We want to sell a pair of round, full-rim metal eyeglasses through independent opticians, about 20,000 a year. The look is light and a bit old-fashioned: thin black rims, everything else on the metal frame bright, and some small ornament on the bridge. They ship with plain lenses, which the optician swaps for the customer's own. Varifocal wearers are a big share of the customers, so the lenses need to be at least 40 mm tall.

People will wear them all day, in sweat and rain. Keep the whole thing under 30 g with the plain lenses in, and no more than 150 mm across at the widest point when nobody is wearing it. One size has to suit heads 140 to 150 mm wide. Each side should grip with at least 0.5 N so they stay on when you look down, and at most 1.5 N so they don't hurt. Pulling them on over the widest head mustn't bend them for good. The sides fold behind the lenses for the case. We sell to ISO 12870.

Opticians must be able to fit and repair them with what they already own. That means pliers for fitting nose and ears, a small screwdriver for changing lenses, and edging machines that cut a 110° V bevel. Their drawers hold M1.4 x 0.3 and M0.8 x 0.2 spectacle screws, screw-on nose pads, and push-on ear tips with a 1.45 mm bore. Anything that wears out should be replaceable from that drawer.

---

**What the frame has to survive**

Three cases set the sizes.

- **Worn:** each side grips a 140 to 150 mm head with 0.5 to 1.5 N.
- **Pulled on:** the ends of the ear tips, 95 mm apart at rest, must pass a 150 mm head. Each spreads (150 − 95)/2 ≈ 28 mm. I estimate 1.3 N for that, still to be tested. The tip's end lies 129 mm behind the hinge and 141 mm behind the bridge, so the moments are about 168 and 183 N·mm.
- **Serviced:** the rim opens for a lens, and pliers bend the frame on purpose.

**1. A split rim closed by a screw**

A closed metal ring would have to stretch over the lens bevel. With a groove 0.45 mm deep, that is 2π x 0.45 ≈ 2.8 mm on a girth of 163 mm, or 1.7%, far beyond steel's elastic range. So the rim is split at its outer side and springs open.

- The wire is half-hard 304 stainless, 1 mm thick from the front and 2.3 mm deep. Its 110° vee takes the opticians' bevel.
- A lock block is brazed on each side of the split. An M1.4 screw passes through the lower block and threads 2 mm into the upper.
- The lens is edged 0.02 mm over the groove all round, 0.13 mm in girth, to keep the rim taut. A 0.1 mm gap remains for the screw to draw shut.

**2. Polycarbonate lenses, about 52 x 47 mm**

At 1.8 mm thick, one lens weighs about 1,950 mm² x 1.8 mm x 1.2 g/cm³ = 4.2 g. Glass would weigh 8.8 g, and the pair would take the glasses to about 33 g. Polycarbonate scratches, so it gets a hard coat. The outline is not a circle, which stops the lens turning in its rim.

**3. Grip from the temple blade, with a plain hinge**

A sprung hinge needs a housing thicker than a slim blade. A plain hinge does the job if the blade is the spring.

- The blade is 1 mm thick and tapers from 3.2 to 2.3 mm high. Over the 95 mm to the ear, it gives 95³/(3 x 193,000 x 0.229) = 6.5 mm per newton. The front adds flex, for an estimated 10 mm per newton.
- At the ear, the tips' inner faces stand 126 mm apart. Heads of 140 and 150 mm push each out by 7 and 12 mm, giving 0.7 and 1.2 N.
- With the same bow, a 0.8 mm blade would grip the small head with only about 0.4 N. A 1.2 mm blade would press the large one with about 1.6 N.
- Pulling on puts 168/0.53 ≈ 315 MPa in the blade's root, and 70/0.20 = 350 MPa in the thin core inside the ear tip. Annealed 304 would take a set. Half-hard 301 yields near 760 MPa. Brazing the hinge heats the blade's root for a few seconds only, which should spare its cold work; bending brazed samples must confirm it.

**4. An end piece that carries the hinge outboard**

A temple hinged at the rim would sit about 4.5 mm further in and press a 150 mm head with more than 1.6 N. A flat wire, 3.2 x 1.5 mm, therefore reaches outward, within the 150 mm width, and bends back to the hinge.

At the rim it is brazed only above the split, to the wire and the upper lock block. Below the split a 0.25 mm relief keeps it clear, otherwise the rim could not open. The braze covers about 7 mm² and sees just under 50 MPa when the frame is pulled on. Silver filler bears roughly 300 MPa. The wire is thinnest at the relief, 1.1 mm. Were it that thin over its full height, it would see about 180/0.65 ≈ 280 MPa; rolled an eighth hard, it yields near 380 MPa.

**5. A bridge that is stout at its necks**

Both temples bend the bridge with 183 N·mm. A plain 1.5 mm wire would see about 550 MPa. The necks are 2.2 mm in diameter, so 183/1.05 ≈ 175 MPa, below the yield of even annealed 304. The ornament is two rows of 18 beads with a rib between them, and a collar at each end.

**6. Nose pads on soft arms**

The arms are nickel silver wire, 1.0 x 0.8 mm, which pliers set easily. Half-hard steel would need more than twice the force and spring back further. Each stock pad hangs on an M0.8 screw in a small box and rocks 10.5° either way to lie flat on the nose.

**Making 20,000 a year**

- **Rims:** grooved wire, wound by CNC and cut. This asks for one section all round and a chain of tangent arcs.
- **Bridge:** struck from wire in dies, then milled at each end to lie on its rim. The beads show less than half their ball, so they leave the die.
- **End pieces:** flat wire, bent, then milled for seat, relief and nose.
- **Temples:** stamped from 1 mm strip, formed and polished. The core is 1.2 mm wide, wider than the strip is thick.
- **Pad arms:** rolled wire, bent by CNC with inner radii of one wire thickness.
- **Lenses:** round 58 mm blanks, moulded and hard-coated, then edged to each traced rim.
- **Bought:** lock blocks and hinges as matched pairs, pad boxes, pads, acetate tips and all screws.

**Order of assembly**

1. Braze the lock blocks across the split, screwed together on a 0.1 mm mica shim.
2. Braze the hinge forks to the end pieces, then the end pieces to the rims with a filler that melts lower. Take out the shim and the screw.
3. Braze both rims to the bridge in a jig.
4. Braze the boxes to the pad arms, and the arms to the rims.
5. Braze the hinge eyes to the temples.
6. Tumble the front, polish the temples, and chrome-plate. Mask the bright parts and paint the rims black.
7. Trace the rims, edge and fit the lenses, and close the rim screws.
8. Screw on the pads.
9. Push the warmed tips onto the temples.
10. Screw on the temples and set their friction.

Plastics go on only after all the heat.

**Check against the brief**

| Target | Verdict |
|---|---|
| Lens at least 40 mm tall | Met: 47 mm |
| Under 30 g with lenses | Met: about 24 g |
| At most 150 mm wide, not worn | Met: 136 mm over the end pieces, 136.4 mm over the mouths of the tips |
| Grip 0.5 to 1.5 N on 140 to 150 mm heads | 0.7 to 1.2 N by estimate; to be tested |
| No lasting bend when pulled on | Holds by these sums for the temples, end pieces and bridge; the twist in the rims between them is not worked out, and must be before release. To be tested. The highest stress is an estimated 520 MPa, at the core's root |
| Folds behind the lenses | Met: the first temple folds 86°. The second lies on it and stops at 78°, so it stands further off |
| Stock screws, pads, tips and bevel | Met: M1.4 x 0.3 and M0.8 x 0.2 screws, screw-on pads, 1.45 mm bore, 110° vee |
| Worn parts replaced from the drawer | Met for screws, pads and tips; missed for the hinge and for the threads in the rim locks and pad boxes, which are all brazed on |
| Fitting with pliers | To be tried on samples |
| Lenses changed with a small screwdriver | One slotted M1.4 screw opens each rim; to be tried likewise |
| Black rims, bright frame, ornament | Met: 1 mm rims painted black, all other metal chromed or stainless, 36 beads on the bridge |
| Sweat, rain and ISO 12870 | To be tested, nickel release included. The nickel silver parts rely on their plating |
| 20,000 a year | Processes chosen for it; not costed |

**Weak spots still open**

- Each hinge has a single eye, 1 mm high. Pulling the frame on loads it with about 168/2.4 = 70 N, or 64 MPa in its cheeks. Wear there needs an endurance test; if it fails, the hinge must get a higher eye.
- Only the jig locates the hinge feet during brazing, so a worn jig shows up as crooked temples. The jig must be gauged with every batch.
- The lock has just 0.1 mm to draw. A lens edged too small will be loose with the blocks already touching. Trial edging has to show whether the split needs a thicker shim, and so a wider gap.

**A question for you**

The drawer you list has neither hinges nor nuts, so it can't cure a worn hinge or a stripped thread, however we design them: a worn eye can be changed with its temple, but a worn fork or a stripped thread takes the whole front with it. Before release, will you add temples and fronts to what you sell opticians as spares?

design.py (build123d, millimetres) builds the pieces and their assembly, and ends with product, the parts list, where each made piece names the folder of its shop programs.

FILE: design.py
"""Round full-rim metal eyeglasses. Left and right are the wearer's: the left side lies at +x."""
from functools import cache
from math import acos, atan2, degrees, radians, sqrt, tan

from build123d import *


# The front as worn, with the temples level at z = 0
WIDTH = 136
LENS_CENTRE = (35.8, 0, -10.5)
TILT, WRAP = 7, 3  # pantoscopic tilt and face form
BASE_R = 150  # base curve of rims and lenses
DROOP = 3.4

# Rim: tangent arcs through these points of its outer face, from the split over the top
RIM_POINTS = [(26.4, 9.5), (21.8, 18.4), (14, 22.5), (-12.5, 21.6), (-19, 18.6), (-26.8, 3.8),
              (-22.7, -11.4), (-14.2, -20.3), (-6.4, -23.5), (18.9, -16.7), (22.7, -11.6)]
BRIDGE_AT, ARM_AT = 64.3, 79  # along the rim, from the split
RIM_T = 1
RIM_DEPTH = 2.3
GROOVE, BEVEL = 0.45, 110  # the standard vee of eyewire, and the V bevel that lens edgers cut
SPLIT_GAP = 0.1  # what the rim screw has left to draw shut
LENS_T, BLANK_D, RIDGE_W = 1.8, 58, 0.15  # a lens without power; its blunt ridge stays off the groove's root
LENS_OVER = 0.02  # edged this much over the traced groove all round, so that the rim is taut
LENS_APEX = RIM_T - GROOVE - LENS_OVER

# Bridge
BAR_H, BAR_LENGTH, BAR_EDGE, ARCH_R = 2.3, 14, 0.7, 65
BAR_T = 2
RIB_R, RIB_RISE = 0.5, 0.2
BEADS, BEAD_PITCH, BEAD_ROWS, BEAD_R, BEAD_SUNK = 18, 0.7, 1.4, 0.3, 0.15
SWELL_AT, NECK_AT, COLLAR_AT, COLLAR_END = 5.6, 7.8, 8.6, 10.5
COLLAR_R, NECK_R = 1.3, 1.1

# End piece
END_H, END_EDGE, END_BEND_R, NOSE_LAND, NOSE_FACET = 3.2, 0.35, 1, 0.65, 45
END_T, END_BACK = 1.5, 9
SEAT_DEPTH, SEAT_END = 0.15, 3.1  # the seat for the rim and the upper lock
RELIEF, RELIEF_R = 0.25, 6  # keeps the filler off the rim's free end and the lower lock

# Rim lock, for the standard M1.4 x 0.3 spectacle screw
SCREW_D, SCREW_PITCH, SCREW_HOLE, SCREW_HEAD = 1.4, 0.3, 1.5, (1.8, 0.5)
LOCK_REACH, LOCK_LENGTH = 1.5, 2.8  # from the rim to the screw, and to the lock's end
LOCK_LIP, LOCK_CORNER = 0.4, 0.4  # the lip lies behind the rim
UPPER_T, LOWER_T = 2, 0.9

# Hinge, for the same screw
HINGE_H, KNUCKLE_R, HEAD_SUNK = 3.2, 1.3, 0.2
FORK_LENGTH, SLOT_DEPTH = 6, 2.6  # from the hinge's axis
HINGE_REACH = 1.6  # from the axis to both feet; only the fork's heel is brazed, so that its knuckles can spring
EYE_T, SLOT_W = 1, 1.02  # the screw draws the knuckles in against the eye, which sets the friction
FOOT_FROM, FOOT_TO, FOOT_TOE = 1.5, 5, 0.4  # the eye's foot on the temple
FOLD, SECOND_FOLD = 86, 78  # until the tip meets the far rim, or the temple folded before it

# Temple and tip
TEMPLE_T, BLADE_H, BLADE_FULL, BLADE_LENGTH, SHOULDER_H = 1, 3.2, 10, 70, 2.3
BLADE_EDGE = 0.2  # the edges that lie on the skin are rounded in polishing
CORE_H, CORE_DROP = 1.2, 24  # the core's corners bite into the tip's bore
CORE_ROOT_R = 0.3  # where the core leaves the shoulder; it lies in the lead-in of the tip's bore
TIP_BORE, BORE_DROP = 1.45, 25  # the standard bore of push-on tips
BOW_R, BOW = 50, 6
EAR_AT, EAR_R = 20, 18  # from the shoulder
EAR_BEND, EAR_LEAN, DROP = 48, 25, 30.5  # the bend's plane leans in toward the head
TIP_T, TIP_H, TIP_EDGE, TIP_MOUTH_R = 3, 3.2, 1, 0.4
PADDLE_H, PADDLE_CUT, PADDLE_R = 9, 38, 1.8
FACET_LENGTH, FACET_DEPTH = 7, 0.8

# Nose pad, box and arm, for the standard M0.8 x 0.2 pad screw, 4.2 long with its head
PAD_SCREW_D, PAD_SCREW_PITCH, PAD_SCREW_HEAD = 0.8, 0.2, (1.4, 0.5)
BOX_CENTRE, PAD_SLOPE, PAD_SPLAY = (11.7, 7, -13.3), 23, 25
BOX_W, BOX_H, BOX_CORNER, DIMPLE_D = 2.8, 3.7, 0.9, 1.2
BOX_DEPTH, BOX_MOUTH, POCKET = 3.7, 1.2, (2.3, 2, 2.5)
BOSS_TOP, BOSS_R = 3, (1.15, 0.8)
SOCKET_D, SOCKET_DEPTH = 1.15, 1.5  # for the arm's end
PAD_LENGTH, PAD_W, PAD_LOW = 13.5, 7, 1.2
PAD_DOME = [(0, 1), (0.7, 0.97), (1.3, 0.82), (1.7, 0.55), (1.9, 0.15)]  # depth, and the share of the outline there
PAD_BACK, STEM_W, STEM_T, STEM_HOLE = 1.55, 2, 1.8, 0.95
PAD_ROCK = (-10.5, 10.5)  # until the pad meets the box
ARM_W, ARM_EDGE, ARM_RISE = 1, 0.25, 5.3
ARM_T, ARM_R, ARM_FOOT, ARM_LEAN = 0.8, 1.2, 4, 18  # rolled wire, whose foot lies flat along the rim


@cache
def rim_path():
    """The closed line of the rim's outer face, on the base curve."""
    points = [Vector(x, BASE_R - sqrt(BASE_R**2 - x * x - z * z), z) for x, z in RIM_POINTS]

    def chain(heading):
        arcs = []
        for start, end in zip(points, points[1:] + points[:1]):
            arcs.append(Edge.make_tangent_arc(start, arcs[-1] % 1 if arcs else heading, end))
        return arcs

    upward = Vector(1, 0, 0).cross(Vector(0, BASE_R, 0) - points[0]).normalized()
    return Wire(chain(upward + chain(upward)[-1] % 1))  # its two ends meet without a kink


def rim_section(distance):
    """The plane across the rim, that far from the split: x points into the lens, y to the face, z back along the wire."""
    share = distance / rim_path().length
    point, heading = rim_path() @ share, rim_path() % share
    return Plane(point, x_dir=heading.cross(Vector(0, BASE_R, 0) - point), z_dir=-heading)


def open_rim_path():
    cut = SPLIT_GAP / 2 / rim_path().length
    return rim_path().trim(cut, 1 - cut)


def opposite(place):
    """The same place on the other side."""
    (x, y, z), (a, b, c) = place.position, place.orientation
    return Location((-x, y, z), (a, -b, -c))


# Places on the left side of the front
lens_place = Pos(LENS_CENTRE) * Rot(TILT, 0, WRAP)
split_place = lens_place * rim_section(0).location * Rot(0, 180, 0)  # x outward, z up along the rim
lock_place = split_place * Pos(0, -RIM_DEPTH / 2, 0)  # on the rim's front edge
bridge_seat = Plane(lens_place * rim_section(BRIDGE_AT).location)
bridge_place = Pos(0, bridge_seat.origin.Y, bridge_seat.origin.Z)
bridge_end = bridge_place.inverse() * bridge_seat.location * Rot(0, 90, 0)
lock_screw = Pos(LOCK_REACH, (RELIEF + RIM_DEPTH + LOCK_LIP) / 2, 0)
arm_seat = Plane(lens_place * rim_section(ARM_AT).location * Pos(RIM_T / 2, (RIM_DEPTH + ARM_T) / 2, 0))
arm_place = Pos(arm_seat.origin)
box_place = Pos(BOX_CENTRE) * Rot(0, -PAD_SLOPE, -PAD_SPLAY)
end_place = Pos(lock_place.position.X, lock_place.position.Y + SEAT_DEPTH, 0)
end_seat = end_place.inverse() * lock_place
END_SWEEP = degrees(atan2(-Plane(end_seat).y_dir.X, Plane(end_seat).y_dir.Y))
END_REACH = WIDTH / 2 - END_T - end_place.position.X
END_LENGTH = END_REACH * tan(radians(END_SWEEP)) + END_BACK
hinge_place = end_place * Pos(END_REACH - HINGE_REACH, END_LENGTH, 0)
temple_place = hinge_place * Pos(HINGE_REACH + TEMPLE_T / 2, 0, 0)

# The shoulder on the left temple, and the ear bend measured from it
shoulder_place = Pos(-BOW_R, BLADE_LENGTH, 0) * Rot(0, 0, BOW) * Pos(BOW_R, 0, 0)
ear_plane = Plane.XZ.offset(-EAR_AT)
ear_centre = Rot(0, EAR_LEAN, 0) * Pos(0, EAR_AT, -EAR_R)
ear_axis = -Axis.X.located(ear_centre)
drop_plane = Plane(ear_centre * Rot(-EAR_BEND, 0, 0) * ear_centre.inverse() * Pos(0, EAR_AT, 0) * Plane.YZ.location)


def make_left_rim():
    path, mouth = open_rim_path(), GROOVE * tan(radians(BEVEL / 2))
    with BuildPart() as rim:
        with BuildSketch(rim_section(SPLIT_GAP / 2)):
            Rectangle(RIM_T, RIM_DEPTH, align=(Align.MIN, Align.CENTER))
            Polygon((RIM_T - GROOVE, 0), (RIM_T, -mouth), (RIM_T, mouth), align=None, mode=Mode.SUBTRACT)
        sweep(path=path)
    return rim.part


def lens_blank():
    """A round meniscus without power, the same for both sides."""
    with BuildPart() as blank:
        with BuildSketch():
            with Locations((0, BASE_R)):
                Circle(BASE_R + LENS_T / 2)
                Circle(BASE_R - LENS_T / 2, mode=Mode.SUBTRACT)
            Polygon((0, -LENS_T), (BLANK_D / 2, -LENS_T), (BLANK_D / 2, 3 * LENS_T), (0, 3 * LENS_T), align=None, mode=Mode.INTERSECT)
        revolve(axis=Axis.Y)
    return blank.part


def make_left_lens():
    """Its bevel bears on both flanks of the rim's groove."""
    ridge, flank = (LENS_APEX + half / tan(radians(BEVEL / 2)) for half in (RIDGE_W / 2, LENS_T))
    with BuildPart() as lens:
        add(lens_blank())
        with BuildSketch(rim_section(0)):
            Polygon((ridge, RIDGE_W / 2), (flank, LENS_T), (0, LENS_T), (0, -LENS_T), (flank, -LENS_T), (ridge, -RIDGE_W / 2), align=None)
        sweep(path=rim_path(), mode=Mode.SUBTRACT)
    return lens.solids().sort_by(SortBy.VOLUME)[-1]


def make_bridge(seated=True):
    """An arched bar with a rib between two rows of beads, and a swell, a neck and a collar at each end."""
    rise = ARCH_R - sqrt(ARCH_R**2 - (BAR_LENGTH / 2) ** 2)
    arch = Plane((0, 0, rise - ARCH_R), x_dir=(0, 0, 1), z_dir=(0, -1, 0))
    step = degrees(BEAD_PITCH / ARCH_R)
    with BuildPart() as bridge:
        with BuildSketch():
            with BuildLine():
                swell = Spline((SWELL_AT, BAR_T / 3), (BAR_LENGTH / 2, COLLAR_R), (NECK_AT, NECK_R), tangents=[(1, 0.5), (1, 0)])
                collar = Spline(swell @ 1, (COLLAR_AT, COLLAR_R), (COLLAR_END, NECK_R), tangents=[(1, 1), (1, -0.2)])
                Polyline(collar @ 1, (COLLAR_END, 0), (SWELL_AT, 0), swell @ 0)
            make_face()
        revolve(axis=Axis.X)
        if seated:
            split(bisect_by=Plane(bridge_end), keep=Keep.BOTTOM)  # the whole end lies on the rim
        with BuildSketch(Plane.YZ):
            with Locations((0, rise)):
                RectangleRounded(BAR_T, BAR_H, BAR_EDGE)
            with Locations((RIB_R - RIB_RISE - BAR_T / 2, rise)):
                Circle(RIB_R)
        revolve(axis=Axis(arch.origin, (0, 1, 0)), revolution_arc=degrees(BAR_LENGTH / 2 / ARCH_R))
        mirror(about=Plane.YZ)
        with Locations(arch.offset(BAR_T / 2 - BEAD_SUNK)):
            for row in (-BEAD_ROWS / 2, BEAD_ROWS / 2):
                with PolarLocations(ARCH_R + row, BEADS, -step * (BEADS - 1) / 2, step * BEADS):
                    Sphere(BEAD_R)
    return bridge.part


def end_path():
    """The middle of the end piece's wire, from the butt round to the rim."""
    inset = END_T / 2
    corner = Vector(END_REACH + inset, END_LENGTH - END_BACK - inset * tan(radians(45 - END_SWEEP / 2)))
    nose = Vector(-1.5 * RIM_T, -inset).rotate(Axis.Z, END_SWEEP)
    return FilletPolyline((corner.X, END_LENGTH), corner, nose, radius=END_BEND_R + inset).wire()


def make_left_end_piece():
    """Flat wire, bent back to the hinge. Its seat is brazed on the rim and the upper lock; below the split it stands clear."""
    path, seat = end_path(), Plane(end_seat * Rot(90, 0, 0))
    with BuildPart() as end:
        with BuildSketch(Plane(path @ 0, x_dir=(1, 0, 0), z_dir=path % 0)):
            RectangleRounded(END_T, END_H, END_EDGE)
        sweep(path=path)
        with BuildSketch(seat):
            with Locations((SEAT_END, 0)):
                Rectangle(2 * SEAT_END, 2 * END_H, align=(Align.MAX, Align.CENTER))
        extrude(amount=-END_T, mode=Mode.SUBTRACT)
        with BuildSketch(seat.offset(RELIEF)):
            with Locations((-RIM_T / 2, SPLIT_GAP - RELIEF_R)):
                Circle(RELIEF_R)
        extrude(amount=-END_T, mode=Mode.SUBTRACT)
        for slope in (0, NOSE_FACET):
            split(bisect_by=Plane(end_seat * Pos(-RIM_T, -NOSE_LAND, 0) * Rot(0, 0, slope) * Rot(0, 90, 0)))
    return end.part


def lock_half(thickness, hole, setback=0):
    """A matched pair, drilled and tapped as one. It is brazed on screwed together, on a mica shim that also stands in the rim's split."""
    with BuildPart() as block:
        with BuildSketch() as plan:
            with Locations((0, setback)):
                Rectangle(LOCK_LENGTH, RIM_DEPTH + LOCK_LIP - setback, align=Align.MIN)
            front, back = plan.vertices().group_by(Axis.X)[-1].sort_by(Axis.Y)
            fillet(front, LOCK_CORNER)
            fillet(plan.vertices().sort_by_distance(back)[0], LOCK_LENGTH - LOCK_REACH)
            with Locations((0, RIM_DEPTH)):
                Rectangle(RIM_T / 2, LOCK_LIP, align=(Align.MAX, Align.MIN))
        extrude(amount=thickness / 2, both=True)
        with Locations(lock_screw):
            Hole(hole / 2)
    return block.part


def make_upper_lock():
    return lock_half(UPPER_T, SCREW_D)


def make_lower_lock():
    return lock_half(LOWER_T, SCREW_HOLE, RELIEF)


def make_hinge_fork():
    """The screw passes freely through the upper knuckle and draws the tapped lower one toward it."""
    with BuildPart() as fork:
        with BuildSketch():
            Circle(KNUCKLE_R)
            Polygon((0, 0), (0, -FORK_LENGTH), (HINGE_REACH, -FORK_LENGTH), (HINGE_REACH, -SLOT_DEPTH),
                    (KNUCKLE_R, -FOOT_FROM), (KNUCKLE_R, 0), align=None)
            mirror(about=Plane.YZ)
        extrude(amount=HINGE_H / 2, both=True)
        Box(2 * HINGE_REACH, 2 * SLOT_DEPTH, SLOT_W, mode=Mode.SUBTRACT)
        Hole(SCREW_D / 2)
        with Locations((0, 0, HINGE_H / 2)):
            CounterBoreHole(SCREW_HOLE / 2, (SCREW_HEAD[0] + SCREW_HOLE - SCREW_D) / 2, HEAD_SUNK, HINGE_H / 2)
    return fork.part


def make_hinge_eye():
    """One knuckle on a wedge that is as high as the temple."""
    toe = Vector(HINGE_REACH - FOOT_TOE, FOOT_TO)
    back = (toe.normalized() * KNUCKLE_R).rotate(Axis.Z, degrees(acos(KNUCKLE_R / toe.length)))
    with BuildPart() as eye:
        with BuildSketch():
            Circle(KNUCKLE_R)
            Polygon((KNUCKLE_R, 0), (HINGE_REACH, FOOT_TOE), (HINGE_REACH, FOOT_TO), toe, back, align=None)
        extrude(amount=HINGE_H / 2, both=True)
        with Locations(*[(0, 0, side * (HINGE_H + EYE_T) / 2) for side in (1, -1)]):
            Box(2 * HINGE_REACH, 2 * FOOT_FROM, HINGE_H, mode=Mode.SUBTRACT)
        Hole(SCREW_HOLE / 2)
    return eye.part


def temple_core():
    """The thin end of the temple, from its shoulder through the ear bend."""
    with BuildPart() as core:
        with BuildSketch(ear_plane) as section:
            Rectangle(TEMPLE_T, CORE_H)
        revolve(axis=ear_axis, revolution_arc=EAR_BEND)
        extrude(section.sketch, EAR_AT)
        with BuildSketch(drop_plane):
            Rectangle(CORE_DROP, CORE_H, align=(Align.MIN, Align.CENTER))
            with Locations((CORE_DROP, 0)):
                Circle(CORE_H / 2)
        extrude(amount=TEMPLE_T / 2, both=True)
    return core.part


def make_left_temple():
    """A tapering blade, bowed toward the head; its butt stops on the end piece."""
    with BuildPart() as temple:
        with BuildSketch(Plane.YZ):
            Polygon((0, 0), (BLADE_LENGTH, 0), (BLADE_LENGTH, SHOULDER_H / 2), (BLADE_FULL, BLADE_H / 2), (0, BLADE_H / 2), align=None)
            mirror(about=Plane.XZ)
        extrude(amount=TEMPLE_T / 2, both=True)
        with BuildSketch(Plane.XZ.offset(-BLADE_LENGTH)):
            Rectangle(TEMPLE_T, SHOULDER_H)
        revolve(axis=Axis((-BOW_R, BLADE_LENGTH, 0), (0, 0, 1)), revolution_arc=BOW)
        fillet(temple.edges().filter_by(lambda edge: edge.length > BLADE_H + TEMPLE_T), BLADE_EDGE)
        add(shoulder_place * temple_core())
        roots = [(shoulder_place * Pos(0, 0, up * CORE_H / 2)).position for up in (1, -1)]
        fillet([temple.edges().sort_by_distance(root)[0] for root in roots], CORE_ROOT_R)
    return temple.part


def paddle():
    """The tip below the ear bend: it flares to a slanted end, with a facet on the inside."""
    slant = PADDLE_H / 2 * tan(radians(PADDLE_CUT))
    facet = Pos(DROP - FACET_LENGTH, 0, -TIP_T / 2) * Rot(0, 0, -PADDLE_CUT) * Rot(0, -degrees(atan2(FACET_DEPTH, FACET_LENGTH)), 0)
    with BuildPart() as blade:
        with BuildSketch() as side:
            with BuildLine():
                upper, lower = (Bezier((0, up * TIP_H / 2), (DROP / 4, up * TIP_H / 2), (DROP + up * slant, up * PADDLE_H / 2)) for up in (1, -1))
                Line(upper @ 0, lower @ 0)
                Line(upper @ 1, lower @ 1)
            make_face()
            fillet(side.vertices().sort_by(Axis.X)[-2:], PADDLE_R)
        extrude(amount=TIP_T / 2, both=True)
        fillet(blade.edges().filter_by(Plane.XY).filter_by_position(Axis.X, 1, 2 * DROP), TIP_EDGE)
        split(bisect_by=Plane(facet))
        with Locations(Plane.ZY):
            Hole(TIP_BORE / 2, BORE_DROP)
    return drop_plane * blade.part


def make_left_tip():
    """A bored acetate sleeve, as it sits on the core: it is pushed on warm, and comes off the same way."""
    with BuildPart() as tip:
        with BuildSketch(ear_plane) as sleeve:
            RectangleRounded(TIP_T, TIP_H, TIP_EDGE)
            Circle(TIP_BORE / 2, mode=Mode.SUBTRACT)
        revolve(axis=ear_axis, revolution_arc=EAR_BEND)
        extrude(sleeve.sketch, EAR_AT)
        fillet(tip.faces().sort_by(Axis.Y)[0].outer_wire().edges(), TIP_MOUTH_R)
        chamfer(tip.faces().sort_by(Axis.Y)[0].inner_wires()[0].edges(), CORE_ROOT_R)
        add(paddle())
    return tip.part


def arm_path():
    """The goose neck: its foot up along the rim's back, then away from it, over, and down into the box's socket."""
    box = Plane(arm_place.inverse() * box_place)
    ankle = arm_seat.z_dir * ARM_FOOT / 2
    up = arm_seat.z_dir + arm_seat.y_dir * tan(radians(ARM_LEAN))
    rear = box.origin + box.z_dir * ARM_RISE
    front = ankle + up * (rear - ankle).dot(box.z_dir) / up.dot(box.z_dir)
    return FilletPolyline(-ankle, ankle, front, rear, box.origin + box.z_dir * (BOSS_TOP - SOCKET_DEPTH), radius=ARM_R).wire()


def make_left_pad_arm():
    path = arm_path()
    with BuildPart() as arm:
        with BuildSketch(Plane(path @ 0, x_dir=arm_seat.x_dir, z_dir=arm_seat.z_dir)):
            RectangleRounded(ARM_W, ARM_T, ARM_EDGE)
        sweep(path=path)
    return arm.part


def make_pad_box():
    """A rounded cup, open toward the nose and tapped right through; the boss on top takes the arm."""
    with BuildPart() as box:
        with Locations((-BOX_MOUTH, 0, 0)):
            Box(BOX_W, BOX_DEPTH, BOX_H, align=(Align.MIN, Align.CENTER, Align.CENTER))
        fillet(box.edges().group_by(Axis.X)[1] + box.edges().group_by(Axis.X)[2], BOX_CORNER)
        with Locations((0, 0, BOSS_TOP)):
            Cone(*BOSS_R, BOSS_TOP - POCKET[2] / 2, align=(Align.CENTER, Align.CENTER, Align.MAX))
            Hole(SOCKET_D / 2, SOCKET_DEPTH)
        with Locations((-BOX_MOUTH, 0, 0)):
            Box(*POCKET, align=(Align.MIN, Align.CENTER, Align.CENTER), mode=Mode.SUBTRACT)
        with Locations(Plane.XZ.offset(BOX_DEPTH / 2), Plane.ZX.offset(BOX_DEPTH / 2)):
            CounterSinkHole(PAD_SCREW_D / 2, DIMPLE_D / 2, BOX_DEPTH / 2, 120)
    return box.part


def make_nose_pad():
    """A screw-on pad: a domed oval on a pierced stem."""
    with BuildPart() as pad:
        for depth, share in PAD_DOME:
            with BuildSketch(Plane.XZ.offset(-PAD_BACK - depth)):
                with Locations((0, -PAD_LOW)):
                    Ellipse(share * PAD_W / 2, share * PAD_LENGTH / 2)
        loft()
        with BuildSketch(Plane.YZ):
            Circle(STEM_W / 2)
            Rectangle(PAD_BACK, STEM_W, align=(Align.MIN, Align.CENTER))
        extrude(amount=STEM_T / 2, both=True)
        with Locations(Plane.YZ):
            Hole(STEM_HOLE / 2)
    return pad.part


def make_right_rim():
    return mirror(make_left_rim(), Plane.YZ)


def make_right_lens():
    return mirror(make_left_lens(), Plane.YZ)


def make_right_end_piece():
    return mirror(make_left_end_piece(), Plane.YZ)


def make_right_temple():
    return mirror(make_left_temple(), Plane.YZ)


def make_right_tip():
    return mirror(make_left_tip(), Plane.YZ)


def make_right_pad_arm():
    return mirror(make_left_pad_arm(), Plane.YZ)


def make_screw(d, length, head):
    """A slotted spectacle screw."""
    head_d, head_h = head
    with BuildPart() as screw:
        Cylinder(head_d / 2, head_h, align=(Align.CENTER, Align.CENTER, Align.MIN))
        fillet(screw.edges().sort_by(Axis.Z)[-1], 0.7 * head_h)
        with Locations((0, 0, head_h)):
            Box(head_d, d / 4, 1.2 * head_h, mode=Mode.SUBTRACT)
        Cylinder(d / 2, length, align=(Align.CENTER, Align.CENTER, Align.MAX))
    return screw.part


if __name__ == "__main__":
    rim_screw_length, hinge_screw_length = UPPER_T + SPLIT_GAP + LOWER_T, HINGE_H - HEAD_SUNK
    under_lock = lock_place * lock_screw * Pos(0, 0, -SPLIT_GAP / 2 - LOWER_T)
    standing = Rot(-DROOP, 0, 0)
    pose = Pos(0, 0, -(standing * lens_place * make_left_rim()).bounding_box().min.Z) * standing

    def both(place):
        return pose * place, pose * opposite(place)

    def turned(place, *turn):
        """For a piece that serves the right side when it is turned round."""
        return pose * place, pose * opposite(place) * Rot(*turn)

    assembly = Compound(children=[
        pose * bridge_place * make_bridge(),  # Bridge-1
        pose * lens_place * make_left_rim(),  # Left rim-1
        pose * opposite(lens_place) * make_right_rim(),  # Right rim-1
        pose * lens_place * make_left_lens(),  # Left lens-1
        pose * opposite(lens_place) * make_right_lens(),  # Right lens-1
        *[at * make_upper_lock() for at in turned(lock_place * Pos(0, 0, (SPLIT_GAP + UPPER_T) / 2), 0, 180, 0)],  # Upper lock
        *[at * make_lower_lock() for at in turned(lock_place * Pos(0, 0, -(SPLIT_GAP + LOWER_T) / 2), 0, 180, 0)],  # Lower lock
        *[at * make_screw(SCREW_D, rim_screw_length, SCREW_HEAD) for at in both(under_lock * Rot(180, 0, 0))],  # Rim screw
        pose * end_place * make_left_end_piece(),  # Left end piece-1
        pose * opposite(end_place) * make_right_end_piece(),  # Right end piece-1
        *[at * make_hinge_fork() for at in both(hinge_place)],  # Hinge fork
        *[at * make_hinge_eye() for at in turned(hinge_place, 0, 180, 0)],  # Hinge eye
        *[at * make_screw(SCREW_D, hinge_screw_length, SCREW_HEAD) for at in both(hinge_place * Pos(0, 0, HINGE_H / 2 - HEAD_SUNK))],  # Hinge screw
        pose * temple_place * make_left_temple(),  # Left temple-1
        pose * opposite(temple_place) * make_right_temple(),  # Right temple-1
        pose * temple_place * shoulder_place * make_left_tip(),  # Left tip-1
        pose * opposite(temple_place * shoulder_place) * make_right_tip(),  # Right tip-1
        pose * arm_place * make_left_pad_arm(),  # Left pad arm-1
        pose * opposite(arm_place) * make_right_pad_arm(),  # Right pad arm-1
        *[at * make_pad_box() for at in turned(box_place, 0, 0, 180)],  # Pad box
        *[at * make_nose_pad() for at in both(box_place * Rot(0, 0, 90))],  # Nose pad
        *[at * make_screw(PAD_SCREW_D, BOX_DEPTH, PAD_SCREW_HEAD) for at in both(box_place * Pos(0, BOX_DEPTH / 2, 0) * Rot(-90, 0, 0))],  # Pad screw
    ])

    def made(name, material, finish, **more):
        return {name: {"folder": name.lower().replace(" ", "_"), "material": material, "finish": finish, **more}}

    def handed(name, *how, **more):
        return made(f"Left {name}", *how, **more) | made(f"Right {name}", *how, **more)

    def bought(name, sold_as, material, finish, **more):
        return {name: {"bought": sold_as, "material": material, "finish": finish, **more}}

    def thread(start, end, d=SCREW_D, pitch=SCREW_PITCH, male=False):
        return {"male": male, "d": d, "pitch": pitch, "from": start, "to": end}

    def screw(name, d, pitch, length):
        return bought(name, f"slotted spectacle screw M{d} x {length:g} with thread lock", STEEL, "stainless steel",
                      threads=[thread([0, 0, 0], [0, 0, -length], d, pitch, male=True)])

    STEEL = "stainless steel 304"
    RIM_LOCK = f"spectacle rim lock M{SCREW_D} x {rim_screw_length:g}, matched pair"
    TIP = f"push-on temple tip 65 long, bore {TIP_BORE}"
    SIDES = [("Left", 1, 1), ("Right", 2, -1)]  # name, copy number, sign of x
    hinges, pivots, locks = ([Plane(at) for at in both(place)] for place in (hinge_place, box_place, lock_place))

    product = {
        "name": "Round metal eyeglasses",
        "yearly": 20000,
        "pieces": {
            # Stainless steel keeps its cold work through the few seconds of a silver braze
            **made("Bridge", STEEL, "chrome"),
            **handed("end piece", STEEL, "chrome"),  # its wire is rolled an eighth hard
            **handed("rim", STEEL, "#26232e paint", flexible=True),  # half hard; it springs open for the lens
            **handed("temple", "stainless spring steel 301", "chrome"),  # half hard: the frame's spring, yet an optician can set it
            **handed("pad arm", "nickel silver", "chrome"),
            **handed("lens", "PC", "clear"),  # hard-coated, and edged to its rim
            # The trade's stock parts; those of metal, bar the screws, are plated with the frame
            **bought("Left tip", f"{TIP}, left", "acetate", "#24243a plastic"),
            **bought("Right tip", f"{TIP}, right", "acetate", "#24243a plastic"),
            **bought("Upper lock", RIM_LOCK, STEEL, "chrome", threads=[thread(*((lock_screw * Pos(0, 0, z)).position for z in (-UPPER_T / 2, UPPER_T / 2)))]),
            **bought("Lower lock", RIM_LOCK, STEEL, "chrome"),
            **bought("Hinge fork", f"matched spectacle hinge {HINGE_H}, front half", "nickel silver", "chrome",
                     threads=[thread([0, 0, -SLOT_W / 2], [0, 0, -HINGE_H / 2])]),
            **bought("Hinge eye", f"matched spectacle hinge {HINGE_H}, temple half", "nickel silver", "chrome"),
            **bought("Pad box", f"nose pad box M{PAD_SCREW_D}", "nickel silver", "chrome",
                     threads=[thread([0, y * POCKET[1] / 2, 0], [0, y * BOX_DEPTH / 2, 0], PAD_SCREW_D, PAD_SCREW_PITCH) for y in (1, -1)]),
            **bought("Nose pad", f"screw-on oval nose pad {PAD_LENGTH}", "PVC", "clear"),
            **screw("Rim screw", SCREW_D, SCREW_PITCH, rim_screw_length),
            **screw("Hinge screw", SCREW_D, SCREW_PITCH, hinge_screw_length),
            **screw("Pad screw", PAD_SCREW_D, PAD_SCREW_PITCH, BOX_DEPTH),
        },
        "bodies": {
            "front": ["Bridge-1"],
            **{f"{side} temple": [f"{side} temple-1", f"Hinge eye-{n}", f"{side} tip-1"] for side, n, _ in SIDES},
            **{f"{side} pad": [f"Nose pad-{n}"] for side, n, _ in SIDES},
        },
        "joins": [join for side, n, _ in SIDES for join in (  # solder: silver brazing by induction, a joint at a time, in a jig
            ["Bridge-1", f"{side} rim-1", "solder"],
            [f"Upper lock-{n}", f"{side} rim-1", "solder"],
            [f"Lower lock-{n}", f"{side} rim-1", "solder"],
            [f"{side} end piece-1", f"{side} rim-1", "solder"],  # with a filler that melts lower than the lock's
            [f"{side} end piece-1", f"Upper lock-{n}", "solder"],
            [f"Hinge fork-{n}", f"{side} end piece-1", "solder"],
            [f"{side} pad arm-1", f"{side} rim-1", "solder"],
            [f"Pad box-{n}", f"{side} pad arm-1", "solder"],
            [f"Hinge eye-{n}", f"{side} temple-1", "solder"],
            [f"{side} tip-1", f"{side} temple-1", "press"],
            [f"{side} lens-1", f"{side} rim-1", "clamp"],  # the rim screw draws the split shut
        )],
        "joints": [joint for (side, n, sign), hinge, pivot in zip(SIDES, hinges, pivots) for joint in (
            {"name": f"{side} fold", "type": "hinge", "on": "front", "moves": f"{side} temple", "at": hinge.origin, "axis": hinge.z_dir * sign,
             "range": [0, FOLD], "holds_by": [f"Hinge fork-{n}", f"Hinge eye-{n}"], "lifted": True},
            {"name": f"{side} rock", "type": "hinge", "on": "front", "moves": f"{side} pad", "at": pivot.origin, "axis": pivot.y_dir * sign,
             "range": PAD_ROCK, "holds_by": "load"},  # loose on its screw until the nose sets it
        )],
        "stops": [stop for (side, n, _), other in zip(SIDES, ("Right", "Left")) for stop in (
            {"joint": f"{side} fold", "at": 0, "between": [f"{side} temple-1", f"{side} end piece-1"]},
            {"joint": f"{side} fold", "at": FOLD, "between": [f"{side} tip-1", f"{other} rim-1"]},
            *[{"joint": f"{side} rock", "at": end, "between": [f"Nose pad-{n}", f"Pad box-{n}"]} for end in PAD_ROCK],
        )],
        "order": [
            {"put": ["Bridge-1"]},
            *[step for (side, n, sign), lock, pivot in zip(SIDES, locks, pivots) for step in (  # brazing
                {"group": f"{side} half", "steps": [
                    {"put": [f"{side} rim-1"]},
                    {"put": [f"Upper lock-{n}", f"Lower lock-{n}"], "from": lock.x_dir * sign, "travel": 10},
                    {"group": f"{side} lug", "steps": [{"put": [f"{side} end piece-1"]}, {"put": [f"Hinge fork-{n}"], "from": [-sign, 0, 0], "travel": 10}]},
                    {"put": [f"@{side} lug"], "from": lock.x_dir * sign - lock.y_dir * 0.1, "travel": 15},
                ]},
                {"put": [f"@{side} half"], "from": [sign, 0, 0], "travel": 10},
                {"group": f"{side} goose neck", "steps": [{"put": [f"{side} pad arm-1"]}, {"put": [f"Pad box-{n}"], "from": -pivot.z_dir, "travel": 3}]},
                {"put": [f"@{side} goose neck"], "from": [0, 1, 0], "travel": 10},
                {"group": f"{side} blade", "steps": [{"put": [f"{side} temple-1"]}, {"put": [f"Hinge eye-{n}"], "from": [-sign, 0, 0], "travel": 10}]},
            )],
            *[step for (side, n, sign), lock, pivot, hinge in zip(SIDES, locks, pivots, hinges) for step in (  # after plating and painting
                {"put": [f"{side} lens-1"], "from": [0, -1, 0], "travel": 10},
                {"put": [f"Rim screw-{n}"], "from": -lock.z_dir, "travel": 5},
                {"put": [f"Nose pad-{n}"], "from": pivot.x_dir * -sign, "travel": 4},
                {"put": [f"Pad screw-{n}"], "from": pivot.y_dir, "travel": 6},
                {"group": f"{side} side", "steps": [
                    {"put": [f"@{side} blade"]},
                    {"put": [f"{side} tip-1"], "along": f"{side} temple-1"},  # warmed to follow the blanked ear bend, not bent with the core
                ]},
                {"put": [f"@{side} side"], "from": hinge.y_dir, "travel": 10},
                {"put": [f"Hinge screw-{n}"], "from": hinge.z_dir, "travel": 5},
            )],
        ],
        "show": [
            {"move": {"Left fold": FOLD}, "seconds": 1.3},
            {"move": {"Right fold": SECOND_FOLD}, "seconds": 1.3},
            {"move": {"Right fold": 0}, "seconds": 1.1},
            {"move": {"Left fold": 0}, "seconds": 1.1},
            {"move": {"Left rock": PAD_ROCK[0], "Right rock": PAD_ROCK[0]}, "seconds": 0.6},
            {"move": {"Left rock": 0, "Right rock": 0}, "seconds": 0.6},
        ],
        "spec": {"size": [WIDTH, None, None], "grams": 24,
                 "loads": [{"joint": f"{side} fold", "newtons": 1} for side, _, _ in SIDES]},  # each temple's grip on a head
    }
